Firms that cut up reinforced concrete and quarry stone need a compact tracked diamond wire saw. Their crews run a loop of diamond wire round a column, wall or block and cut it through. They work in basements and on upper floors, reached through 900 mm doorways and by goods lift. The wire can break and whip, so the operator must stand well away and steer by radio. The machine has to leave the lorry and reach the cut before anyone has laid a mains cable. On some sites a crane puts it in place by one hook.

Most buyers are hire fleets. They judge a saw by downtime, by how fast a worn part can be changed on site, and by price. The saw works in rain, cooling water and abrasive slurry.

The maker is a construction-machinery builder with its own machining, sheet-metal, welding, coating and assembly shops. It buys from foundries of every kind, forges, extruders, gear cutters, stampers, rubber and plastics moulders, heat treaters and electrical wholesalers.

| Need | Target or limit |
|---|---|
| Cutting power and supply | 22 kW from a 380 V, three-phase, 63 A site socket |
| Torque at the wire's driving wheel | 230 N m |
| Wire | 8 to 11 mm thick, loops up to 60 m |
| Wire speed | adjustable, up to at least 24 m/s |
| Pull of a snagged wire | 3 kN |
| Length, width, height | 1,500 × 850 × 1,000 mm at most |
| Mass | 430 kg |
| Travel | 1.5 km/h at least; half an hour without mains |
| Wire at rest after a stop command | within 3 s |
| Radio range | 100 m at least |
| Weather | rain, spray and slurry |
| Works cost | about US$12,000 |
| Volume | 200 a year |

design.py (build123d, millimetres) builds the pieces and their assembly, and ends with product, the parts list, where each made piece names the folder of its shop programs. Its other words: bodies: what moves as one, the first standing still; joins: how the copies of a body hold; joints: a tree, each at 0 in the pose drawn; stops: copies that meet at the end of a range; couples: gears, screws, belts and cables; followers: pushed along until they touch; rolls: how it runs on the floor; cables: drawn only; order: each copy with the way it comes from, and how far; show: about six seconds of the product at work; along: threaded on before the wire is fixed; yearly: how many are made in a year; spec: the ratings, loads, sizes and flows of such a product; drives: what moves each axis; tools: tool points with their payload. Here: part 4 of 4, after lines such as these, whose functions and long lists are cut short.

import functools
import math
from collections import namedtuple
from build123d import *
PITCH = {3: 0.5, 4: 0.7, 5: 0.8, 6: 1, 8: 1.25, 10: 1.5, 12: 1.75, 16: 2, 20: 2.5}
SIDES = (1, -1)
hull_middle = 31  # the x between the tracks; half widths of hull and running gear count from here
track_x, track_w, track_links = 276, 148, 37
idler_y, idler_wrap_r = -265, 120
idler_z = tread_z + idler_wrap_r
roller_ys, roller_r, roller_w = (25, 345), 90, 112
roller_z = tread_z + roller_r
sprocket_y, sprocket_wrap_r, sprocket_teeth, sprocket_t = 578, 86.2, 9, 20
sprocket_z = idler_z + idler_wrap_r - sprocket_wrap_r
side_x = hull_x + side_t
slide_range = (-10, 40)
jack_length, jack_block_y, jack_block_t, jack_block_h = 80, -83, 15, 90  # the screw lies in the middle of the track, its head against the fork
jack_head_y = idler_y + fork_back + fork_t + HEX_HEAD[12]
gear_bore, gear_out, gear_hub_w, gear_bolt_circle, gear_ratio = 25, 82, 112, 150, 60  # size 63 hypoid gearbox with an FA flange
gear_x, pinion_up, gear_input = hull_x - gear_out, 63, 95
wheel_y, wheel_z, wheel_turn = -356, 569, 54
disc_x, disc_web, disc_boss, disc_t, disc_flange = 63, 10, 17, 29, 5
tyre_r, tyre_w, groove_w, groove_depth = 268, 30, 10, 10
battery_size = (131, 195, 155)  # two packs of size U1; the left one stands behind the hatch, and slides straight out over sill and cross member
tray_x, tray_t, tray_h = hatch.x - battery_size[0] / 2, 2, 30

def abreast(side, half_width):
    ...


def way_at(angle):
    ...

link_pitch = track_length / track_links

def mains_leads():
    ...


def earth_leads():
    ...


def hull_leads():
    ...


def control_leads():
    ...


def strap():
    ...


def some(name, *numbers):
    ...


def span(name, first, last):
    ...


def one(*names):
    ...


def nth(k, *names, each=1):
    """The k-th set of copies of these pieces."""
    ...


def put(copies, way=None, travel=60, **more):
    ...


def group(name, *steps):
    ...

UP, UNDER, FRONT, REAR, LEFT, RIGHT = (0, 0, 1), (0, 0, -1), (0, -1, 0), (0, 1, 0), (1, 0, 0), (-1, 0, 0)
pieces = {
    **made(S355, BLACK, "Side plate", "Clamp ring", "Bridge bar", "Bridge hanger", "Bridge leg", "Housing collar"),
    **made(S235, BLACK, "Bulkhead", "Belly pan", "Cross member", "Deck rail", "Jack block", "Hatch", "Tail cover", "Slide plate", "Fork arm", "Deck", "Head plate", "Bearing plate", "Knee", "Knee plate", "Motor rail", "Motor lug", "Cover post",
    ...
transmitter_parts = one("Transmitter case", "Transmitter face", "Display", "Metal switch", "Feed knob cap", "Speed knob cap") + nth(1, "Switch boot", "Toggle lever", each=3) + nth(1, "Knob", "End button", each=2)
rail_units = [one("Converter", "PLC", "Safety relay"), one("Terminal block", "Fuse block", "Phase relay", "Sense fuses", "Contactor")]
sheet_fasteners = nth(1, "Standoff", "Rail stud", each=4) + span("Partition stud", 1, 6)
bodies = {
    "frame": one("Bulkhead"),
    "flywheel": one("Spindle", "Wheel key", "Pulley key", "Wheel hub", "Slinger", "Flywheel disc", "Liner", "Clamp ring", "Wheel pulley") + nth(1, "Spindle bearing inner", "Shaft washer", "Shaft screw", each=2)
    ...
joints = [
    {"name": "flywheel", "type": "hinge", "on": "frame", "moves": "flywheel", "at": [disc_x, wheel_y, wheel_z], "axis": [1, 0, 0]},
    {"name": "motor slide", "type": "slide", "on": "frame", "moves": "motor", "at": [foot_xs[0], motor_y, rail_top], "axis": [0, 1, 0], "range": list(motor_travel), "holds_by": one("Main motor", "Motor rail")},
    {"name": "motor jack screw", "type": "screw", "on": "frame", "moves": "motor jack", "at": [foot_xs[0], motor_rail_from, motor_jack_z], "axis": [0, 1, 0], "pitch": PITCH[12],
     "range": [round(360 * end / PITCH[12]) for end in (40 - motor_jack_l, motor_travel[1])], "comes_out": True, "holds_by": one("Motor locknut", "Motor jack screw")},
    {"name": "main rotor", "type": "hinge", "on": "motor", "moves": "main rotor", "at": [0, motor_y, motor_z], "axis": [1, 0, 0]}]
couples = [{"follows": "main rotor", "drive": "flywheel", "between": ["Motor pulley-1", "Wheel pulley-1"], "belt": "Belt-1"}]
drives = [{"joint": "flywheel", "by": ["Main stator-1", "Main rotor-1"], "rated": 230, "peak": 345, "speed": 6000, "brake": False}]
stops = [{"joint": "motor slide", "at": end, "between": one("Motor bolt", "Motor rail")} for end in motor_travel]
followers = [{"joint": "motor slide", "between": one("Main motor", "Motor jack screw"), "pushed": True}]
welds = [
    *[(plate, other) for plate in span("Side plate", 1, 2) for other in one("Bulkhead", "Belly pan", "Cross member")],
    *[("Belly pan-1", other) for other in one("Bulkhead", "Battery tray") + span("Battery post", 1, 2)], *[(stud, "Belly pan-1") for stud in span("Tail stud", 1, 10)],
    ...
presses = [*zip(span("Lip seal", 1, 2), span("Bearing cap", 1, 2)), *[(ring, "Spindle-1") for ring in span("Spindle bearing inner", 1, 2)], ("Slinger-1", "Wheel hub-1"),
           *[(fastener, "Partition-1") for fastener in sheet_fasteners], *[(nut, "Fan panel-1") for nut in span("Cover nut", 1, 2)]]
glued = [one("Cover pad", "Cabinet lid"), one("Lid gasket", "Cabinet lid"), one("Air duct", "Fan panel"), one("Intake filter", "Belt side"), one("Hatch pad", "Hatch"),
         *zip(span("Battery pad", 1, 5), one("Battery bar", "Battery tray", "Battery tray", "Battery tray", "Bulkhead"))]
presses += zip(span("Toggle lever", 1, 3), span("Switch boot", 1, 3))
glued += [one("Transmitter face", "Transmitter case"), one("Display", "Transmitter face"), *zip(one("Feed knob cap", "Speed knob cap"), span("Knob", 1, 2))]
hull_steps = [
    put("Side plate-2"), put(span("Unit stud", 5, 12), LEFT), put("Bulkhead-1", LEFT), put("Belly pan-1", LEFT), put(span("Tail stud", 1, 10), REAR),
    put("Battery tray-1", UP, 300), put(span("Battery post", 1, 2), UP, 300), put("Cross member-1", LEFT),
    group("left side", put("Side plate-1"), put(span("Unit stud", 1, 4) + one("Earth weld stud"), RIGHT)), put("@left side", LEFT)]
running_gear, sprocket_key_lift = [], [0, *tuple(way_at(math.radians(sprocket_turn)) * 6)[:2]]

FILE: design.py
for k, (side, hand) in enumerate(zip(SIDES, ("left", "right")), 1):
    out, inward = (side, 0, 0), (-side, 0, 0)
    gearmotor = [f"{hand.title()} gearbox-1", *nth(k, "Output wheel", "Travel motor", "Travel rotor", "Travel brake", "Travel encoder")]
    hinge = {"type": "hinge", "on": "frame", "axis": [1, 0, 0]}
    x = abreast(side, track_x)
    bodies |= {
        f"{hand} sprocket": nth(k, "Output wheel", "Drive spacer", "Drive shaft", "Gearbox key", "Sprocket key", "Sprocket hub", "Sprocket") + nth(k + 2, "End washer", "End bolt")
        + nth(k, "Drive bearing inner", each=2) + nth(k, "Sprocket bolt", each=6),
        f"{hand} rotor": nth(k, "Travel rotor"),
        f"{hand} fork": nth(k, "Slide plate", "Fork arm", "Idler axle", "Idler spacer", "Inner collar", "Outer collar", "End washer", "End bolt") + nth(k, "Idler bearing inner", each=2) + nth(k, "Fork washer", "Fork bolt", each=4),
        f"{hand} idler": nth(k, "Idler") + nth(k, "Idler bearing outer", "Idler seal", each=2),
        f"{hand} jack": nth(k, "Jack screw")}
    joints += [
        {**hinge, "name": f"{hand} sprocket", "moves": f"{hand} sprocket", "at": [x, sprocket_y, sprocket_z]},
        {**hinge, "name": f"{hand} rotor", "moves": f"{hand} rotor", "at": [abreast(side, gear_x), sprocket_y - gear_input, sprocket_z + pinion_up], "axis": [0, 1, 0]},
        {"name": f"{hand} idler slide", "type": "slide", "on": "frame", "moves": f"{hand} fork", "at": [abreast(side, side_x), idler_y, idler_z], "axis": [0, 1, 0], "range": list(slide_range), "holds_by": nth(k, "Slide plate", "Side plate")},
        {"name": f"{hand} jack screw", "type": "screw", "on": "frame", "moves": f"{hand} jack", "at": [x, jack_block_y, idler_z], "axis": [0, 1, 0], "pitch": PITCH[12],
         "range": [round(360 * end / PITCH[12]) for end in (slide_range[0], jack_block_y - 6 - jack_head_y)], "holds_by": nth(k, "Jack locknut", "Jack screw")},
        {**hinge, "name": f"{hand} idler", "on": f"{hand} fork", "moves": f"{hand} idler", "at": [x, idler_y, idler_z]}]
    couples += [
        {"follows": f"{hand} rotor", "drive": f"{hand} sprocket", "ratio": gear_ratio, "between": nth(k, "Travel rotor", "Output wheel"), "unit": True},
        {"follows": f"{hand} idler", "drive": f"{hand} sprocket", "between": nth(k, "Idler", "Sprocket"), "belt": f"Track-{k}"}]
    followers.append({"joint": f"{hand} idler slide", "between": nth(k, "Fork arm", "Jack screw"), "pushed": True})
    drives.append({"joint": f"{hand} sprocket", "by": nth(k, "Travel motor", "Travel rotor"), "rated": 178, "peak": 267, "speed": 300, "brake": True})
    stops += [{"joint": f"{hand} idler slide", "at": end, "between": [f"Fork bolt-{4 * k}", f"Side plate-{k}"]} for end in slide_range]
    welds += [nth(k, "Side plate", "Deck rail"), nth(k, "Side plate", "Jack block"), nth(k, "Slide plate", "Fork arm")]
    presses += [(ring, f"Idler-{k}") for ring in nth(k, "Idler bearing outer", "Idler seal", each=2)] + [(ring, f"Drive shaft-{k}") for ring in nth(k, "Drive bearing inner", each=2)]
    presses += [(ring, f"Drive housing-{k}") for ring in nth(k, "Drive seal") + nth(2 * k, "Drive bearing outer")]
    hull_steps += [put(nth(k, "Deck rail"), UP), put(nth(k, "Jack block"), out)]
    for n, (y, place) in enumerate(zip(roller_ys, ("front", "rear")), 2 * k - 1):
        name = f"{hand} {place} roller"
        bodies[name] = nth(n, "Roller") + nth(n, "Roller bearing outer", "Roller seal", each=2)
        joints.append({**hinge, "name": name, "moves": name, "at": [x, y, roller_z]})
        couples.append({"follows": name, "drive": f"{hand} sprocket", "between": [f"Roller-{n}", f"Sprocket-{k}"], "belt": f"Track-{k}"})
        presses += [(ring, f"Roller-{n}") for ring in nth(n, "Roller bearing outer", "Roller seal", each=2)]
        running_gear += [
            put(nth(n, "Roller axle"), out), put(nth(n, "Axle washer"), inward), put(nth(n, "Axle nut"), inward),
            group(name, put(nth(n, "Roller")), put(nth(2 * n - 1, "Roller bearing outer", "Roller bearing inner"), inward), put(nth(n, "Roller spacer"), out, 100), put(nth(2 * n, "Roller bearing outer", "Roller bearing inner"), out),
                  put(nth(2 * n - 1, "Roller seal"), inward), put(nth(2 * n, "Roller seal"), out)),
            put("@" + name, out, 130), put(nth(n, "Roller collar"), out), put(nth(n, "Roller washer"), out), put(nth(n, "Roller bolt"), out)]
    running_gear += [
        group(f"{hand} jack", put(nth(k, "Jack screw")), put(nth(k, "Jack locknut"), REAR)), put(f"@{hand} jack", FRONT),
        group(f"{hand} idler", put(nth(k, "Idler")), put(nth(2 * k - 1, "Idler bearing outer", "Idler bearing inner"), inward), put(nth(k, "Idler spacer"), out), put(nth(2 * k, "Idler bearing outer", "Idler bearing inner"), out),
              put(nth(2 * k - 1, "Idler seal"), inward), put(nth(2 * k, "Idler seal"), out), put(nth(k, "Inner collar"), inward), put(nth(k, "Outer collar"), out)),
        group(f"{hand} fork", put(nth(k, "Slide plate")), put(nth(k, "Fork arm"), REAR), put(f"@{hand} idler", FRONT, 200),
              put(nth(k, "Idler axle"), inward, 150), put(nth(k, "End washer"), out), put(nth(k, "End bolt"), out)),
        put(f"@{hand} fork", out, 150), put(nth(k, "Fork washer", each=4), inward), put(nth(k, "Fork bolt", each=4), inward),
        group(f"{hand} gearmotor", put(gearmotor), put(nth(k, "Centring ring"), out, 20)),
        put(f"@{hand} gearmotor", path=[[-side * 38, 0, 0], [0, 0, 51], [0, 480, 0]]), put(nth(k, "Bonded seal", each=4), out), put(nth(k, "Gearbox bolt", each=4), out),
        group(f"{hand} drive", put(nth(k, "Drive shaft")), put(nth(2 * k - 1, "Drive bearing outer", "Drive bearing inner"), out, 150), put(nth(k, "Drive spacer"), out, 130), put(nth(k, "Drive housing"), out, 150),
              put(nth(2 * k, "Drive bearing outer", "Drive bearing inner"), out, 110),
              put(nth(k, "Gearbox key"), sprocket_key_lift, 80), put(nth(k, "Sprocket key"), path=[sprocket_key_lift, [side * 80, 0, 0]]), put(nth(k, "Drive seal"), out, 90)),
        put(f"@{hand} drive", out, 180), put(nth(k, "Drive housing screw", each=4), out, 100),  # the gearbox is centred before its nuts go on
        put(some("Gearbox nut", 4 * k - 2, 4 * k - 1), path=[[-side * 14, 0, 0], [0, -14, 0], [0, 0, 330]]),
        put(some("Gearbox nut", 4 * k - 3, 4 * k), path=[[-side * 14, 0, 0], [0, 14, 0], [0, 0, 160], [0, -140, 0], [0, 0, 200]]),
        put(nth(k, "Sprocket hub"), out, 80), put(nth(k + 2, "End washer"), out), put(nth(k + 2, "End bolt"), out), put(nth(k, "Sprocket"), out), put(nth(k, "Sprocket bolt", each=6), out),
        put(nth(k, "Track"), in_place="wound")]  # it is endless, and is levered over its wheels with the idler slid back

key_lift = [0, *tuple(way_at(math.radians(wheel_turn)) * 8)[:2]]
order = [
    *hull_steps,
    *running_gear,
    put("Drain plug-1", UNDER, 20),
    *[put(unit, path=[[side * 13, 0, 0], [0, 0, 4], [side * 8, 0, 0], [0, -ahead, 0], [0, 0, 150]]) for unit, side, ahead in (("Track controller-1", -1, 30), ("DC box-1", 1, 100), ("Charger-1", 1, 10))],
    *[put(nuts, path=[[side * 62, 0, 0], [0, 0, 12], [0, -100, 0], [0, 0, 150]]) for nuts, side in ((span("Unit nut", 1, 4) + one("Earth nut"), -1), (span("Unit nut", 5, 12), 1))],
    put(some("Battery pad", 2, 5), UP, 300),
    *[put(f"Battery pad-{k}", path=[[-side * 20, 0, 0], [0, 0, 40], [0, 120, 0], [0, 0, 200]]) for k, side in zip((3, 4), SIDES)],
    group("battery bar", put("Battery bar-1"), put("Battery pad-1", UNDER, 20)),
    *[put(copies, path=[[0, 0, 15], [hull_middle - tray_x, 0, 0], [0, 0, 120]]) for copies in ("@battery bar", span("Battery bolt", 1, 2))],
    # The packs slide in over the sill. To change them later, the flywheel comes off first, by its six hub bolts.
    put("Battery-2", path=[[battery_size[0], 0, 0], [0, -600, 0]]), put("Battery-1", FRONT, 600),
    put("Hatch gasket-1", FRONT), put(span("Gasket stop", 1, 9), FRONT, 20), group("hatch", put("Hatch-1"), put("Hatch pad-1", REAR, 20)), put("@hatch", FRONT), put(span("Hatch bolt", 1, 9), FRONT, 30),

    group("upper frame", put("Deck-1"), put("Knee plate-1", UNDER), put(span("Knee", 1, 2), UNDER), put(span("Motor rail", 1, 2), UP), put(one("Motor lug", "Leg seat", "Sill"), UP), put("Bearing plate-1", UP),
          put(span("Cover post", 1, 2), RIGHT), put("Cover lug-1", RIGHT), put("Head plate-1", UP), put("Earth stud-3", UNDER, 20), put("Earth nut-4", UP, 20),
          put(span("Nut bar", 1, 2), FRONT, 360)),
    put("@upper frame", (0, -1, 1), 300), put(span("Deck bolt", 1, 6), UP), put(span("Knee bolt", 1, 4), FRONT), put("Deck grommet-1", UP, 20), put("Guide arm screw-1", LEFT),
    put("Tail gasket-1", REAR), put(span("Gasket stop", 10, 19), REAR, 20), put("Tail cover-1", REAR), put(span("Tail nut", 1, 10), REAR, 20),
    group("front cap", put("Bearing cap-1"), put("Lip seal-1", RIGHT, 20)), group("rear cap", put("Bearing cap-2"), put("Lip seal-2", LEFT, 20)),
    group("spindle", put("Spindle-1"), put(nth(1, "Spindle bearing outer", "Spindle bearing inner"), LEFT, 100), put("Spindle housing-1", RIGHT, 380), put(nth(2, "Spindle bearing outer", "Spindle bearing inner"), RIGHT, 150),
          put("Wheel key-1", path=[key_lift, [60, 0, 0]]), put("Pulley key-1", path=[key_lift, [-100, 0, 0]]),
          put("@front cap", LEFT, 80), put(span("Cap screw", 1, 6), LEFT), put("@rear cap", RIGHT, 130), put(span("Cap screw", 7, 12), RIGHT)),
    put("@spindle", LEFT, 360), put(span("Housing screw", 1, 6), LEFT), put("Housing collar-1", RIGHT, 180), put(span("Collar washer", 1, 6), RIGHT), put(span("Collar bolt", 1, 6), RIGHT),
    put("Wheel pulley-1", RIGHT, 130), put("Shaft washer-2", RIGHT, 100), put("Shaft screw-2", RIGHT, 100),
    put(one("Main motor", "Main stator", "Main rotor"), UP, 400), put(span("Motor washer", 1, 4), UP, 10),
    *[put(some("Motor bolt", k, k + 2), path=[[0, 0, 41], [0, side * 50, 0], [0, 0, 300]]) for k, side in enumerate(SIDES, 1)],
    group("motor jack", put("Motor jack screw-1"), put("Motor locknut-1", REAR, 80)), put("@motor jack", FRONT, 80),
    put("Motor key-1", REAR, 20), put("Motor pulley-1", RIGHT, 130), put("Shaft washer-3", RIGHT), put("Shaft screw-3", RIGHT),
    put("Belt-1", in_place="wound"),  # it is endless, and is laid over the pulleys with the motor slid forward
    group("bridge", put("Bridge bar-1"), put("Bridge hanger-1", RIGHT), put("Bridge leg-1", REAR)), put("@bridge", path=[[0, 0, 2], [0, 14, 0], [0, 0, 380]]),
    put(span("Hanger bolt", 1, 2), LEFT, 30), put(span("Leg bolt", 1, 2), UP, 30),

    group("guard", put("Guard web-1"), put("Guard mount-1", RIGHT), put("Guard cheek-1", LEFT), put("Guard lug-1", (0, 1, 1)), put("Wear pad-1", (0, -1, -1)),
          *[put(span(name, 1, 4), (0, -1, -1), 30) for name in ("Pad sleeve", "Pad washer", "Pad screw")], put(span("Pad nut", 1, 4), (0, 1, 1), 20)),
    put("@guard", LEFT, 100), put(span("Guard screw", 1, 3), LEFT, 30),
    group("hub", put("Wheel hub-1"), put("Slinger-1", RIGHT, 40)), put("@hub", LEFT, 80), put("Shaft washer-1", LEFT), put("Shaft screw-1", LEFT),
    group("wheel", put("Flywheel disc-1"), put("Liner-1", LEFT), put("Clamp ring-1", LEFT), put(span("Rim bolt", 1, 12), RIGHT), put(span("Rim washer", 1, 12), LEFT), put(span("Dome nut", 1, 12), LEFT)),
    put("@wheel", LEFT, 120), put(span("Hub washer", 1, 6), LEFT), put(span("Hub bolt", 1, 6) + span("Plug screw", 1, 2), LEFT),

    group("panel", put("Connector panel-1"), put("Earth stud-2", LEFT, 30), put("Earth nut-3", RIGHT, 30),
          put(one("Mains inlet", "Outlet", "Main breaker", "Stop button", "Key switch", "Reset button", "Aerial"), LEFT, 100), put(span("Inlet screw", 1, 4) + span("Small screw", 1, 6), LEFT, 20),
          put(span("Button nut", 1, 3) + one("Aerial nut") + span("Inlet nut", 1, 4) + span("Small nut", 1, 6), RIGHT, 40)),
    group("partition", put("Partition-1"), put(sheet_fasteners, FRONT, 20), put(one("Grommet", "Sensor grommet"), REAR, 20), put("Earth stud-1", FRONT, 30), put("Earth nut-2", REAR, 30),
          put(span("DIN rail", 1, 2), REAR, 50), put(span("Rail nut", 1, 4), REAR, 20), put("@panel", REAR, 250), put(span("Partition nut", 5, 6), REAR, 20)),
    put("@partition", UP, 400), put(span("Foot bolt", 1, 5), UP, 14),
    put(one("Receiver", "Brake resistor"), UP, 60), put(span("Unit screw", 1, 4), UP, 20),
    put("Inverter-1", REAR, 200), put(span("Partition nut", 1, 4), REAR, 20),
    put(rail_units[0] + rail_units[1], REAR, 200), put(span("End clamp", 1, 4), REAR, 200), put("Output board-1", REAR, 200), put(span("Board screw", 1, 4), REAR, 20),
    group("fan panel", put("Fan panel-1"), put(span("Cover nut", 1, 2), LEFT, 10), put(one("Air duct", "Cabinet fan"), LEFT), put("Fan guard-1", LEFT), put(span("Fan screw", 1, 4), LEFT)),
    put("@fan panel", RIGHT, 180), put(span("Fan panel bolt", 1, 2), FRONT, 14),
    group("lid", put("Cabinet lid-1"), put("Lid gasket-1", (0, -1, -1), 20), put("Cover pad-1", UP, 20)),
    put(span("Gasket stop", 20, 24), UP, 20), put(span("Gasket stop", 25, 31), REAR, 20), put("@lid", (0, 1, 1)), put(span("Lid screw", 1, 5), UP, 20), put(span("Lid screw", 6, 12), REAR, 20),

    group("belt cover", put("Belt cover-1"), put("Belt cover end-1", RIGHT)), put("@belt cover", RIGHT, 400), put("Belt cover screw-1", UP), put(span("Post screw", 1, 2), RIGHT),
    *[group(f"hood {k}", put(nth(k, "Hood")), put(nth(k, "Hood cheek", each=2), LEFT)) for k in (1, 2)],
    group("main cover", put("Main cover-1"), put("Vent side-1", LEFT), put("Belt side-1", RIGHT), put("@hood 1", RIGHT), put("@hood 2", RIGHT), put("Intake filter-1", path=[[-3, 0, 0], [0, 0, -160]])),
    put("@main cover", UP, 480), put(span("Cover screw", 1, 2), RIGHT), put("Lifting eye-1", UP, 80),
    put(transmitter_parts, UP)]

product = {
    "name": "Radio-controlled crawler diamond wire saw, 22 kW",
    "yearly": 200,
    "pieces": pieces,
    "bodies": bodies,
    "joins": [
        *[[a, b, "weld"] for a, b in welds], *[[a, b, "press"] for a, b in presses],
        *[[unit, f"DIN rail-{k}", "snap"] for k, units in enumerate(rail_units, 1) for unit in units + nth(k, "End clamp", each=2)],
        *[[a, b, "glue"] for a, b in glued], ["Transmitter case-1", "Main cover-1", "rests"]],
    "joints": joints,
    "stops": stops,
    "couples": couples,
    "followers": followers,
    "drives": drives,
    # The tool point is the floor of the wire's groove. Nothing is carried; the wire's pull stands under the loads.
    "tools": [{"on": "Liner-1", "at": [disc_x + (disc_flange + disc_t) / 2, wheel_y - tyre_r + groove_depth, wheel_z], "payload_kg": 0}],
    "rolls": {"along": [0, -1, 0], "wheels": []},
    # 380 V, 45 A: inlet - 63 A breaker - contactor - inverter in 16 mm2 cores for 90 C (80 A at 50 C); inverter - main motor by screened 4 x 10 mm2, with a pair for its thermistor; inverter - brake resistor.
    #   The residual-current trip (type B, for an inverter) belongs to the site's supply board.
    #   The phase relay watches the contactor's supply side through three 2 A fuses. Its contact goes to the PLC, which starts the saw only on good mains; the tracks need no mains.
    # 230 V, 16 A: breaker and neutral terminal - fuse block - outlet, and 4 A to the charger, each in three cores.
    # Earth: inlet - terminal block - inverter (and on to the motor), fuse block, partition, deck, hull and connector panel. Earth studs and their seats are masked from the coat.
    #   Fan panel, lid and both covers carry no mains part and are bonded by their screws.
    # 48 V, 46 A (70 A at peak): two batteries in series - DC box (100 A fuse, contactor) - track controller in 16 mm2; controller - each travel motor by 4 x 6 mm2, and its encoder;
    #   charger - DC box (10 A); DC box (5 A) - key switch - converter.
    # 24 V, 3.5 A of 5, from the batteries: converter - PLC, receiver, safety relay, fan and output board. The board drives both brakes (0.63 A each) and the mains contactor's coil (0.33 A) as the PLC bids.
    # Stop: the stop button, the transmitter's button or loss of radio opens the safety relay. Its instant contacts drop the DC box's contactor and the board's brake rail, so that the tracks stand,
    #   open the inverter's quick-stop input and tell the PLC. Still on the mains, the inverter brakes the wheel (5 kJ) into the resistor in 2 s.
    #   After 3 s the delayed contacts take its torque off (STO) and drop the mains contactor. The reset button restarts.
    # Heat: the motor's own fan blows from the vent to the deck's slots. The cabinet fan draws some 110 m3/h of outside air through hood and filter;
    #   its only way out is through the inverter's heat sink (650 W), the duct and the upper hood, 18 K warmer.
    "cables": [*mains_leads(), *earth_leads(), *hull_leads(), *control_leads(), strap()],
    "order": order,
    "show": [
        {"move": {"left sprocket": 180, "right sprocket": 180, "roll": round(link_pitch * sprocket_teeth / 2)}, "seconds": 1.5},
        {"move": {"flywheel": 360}, "seconds": 1.5},
        {"move": {"flywheel": 2520, "left sprocket": 0, "right sprocket": 0, "roll": 0}, "seconds": 3, "steady": True}],
    "spec": {
        "size": [1200, 700, 950], "grams": 430000, "volts": 380, "watts": 22000,
        "loads": [{"on": "Flywheel disc-1", "newtons": 3000, "way": [0, -1, 0]}, {"joint": "flywheel", "newton_metres": 230}]},
}
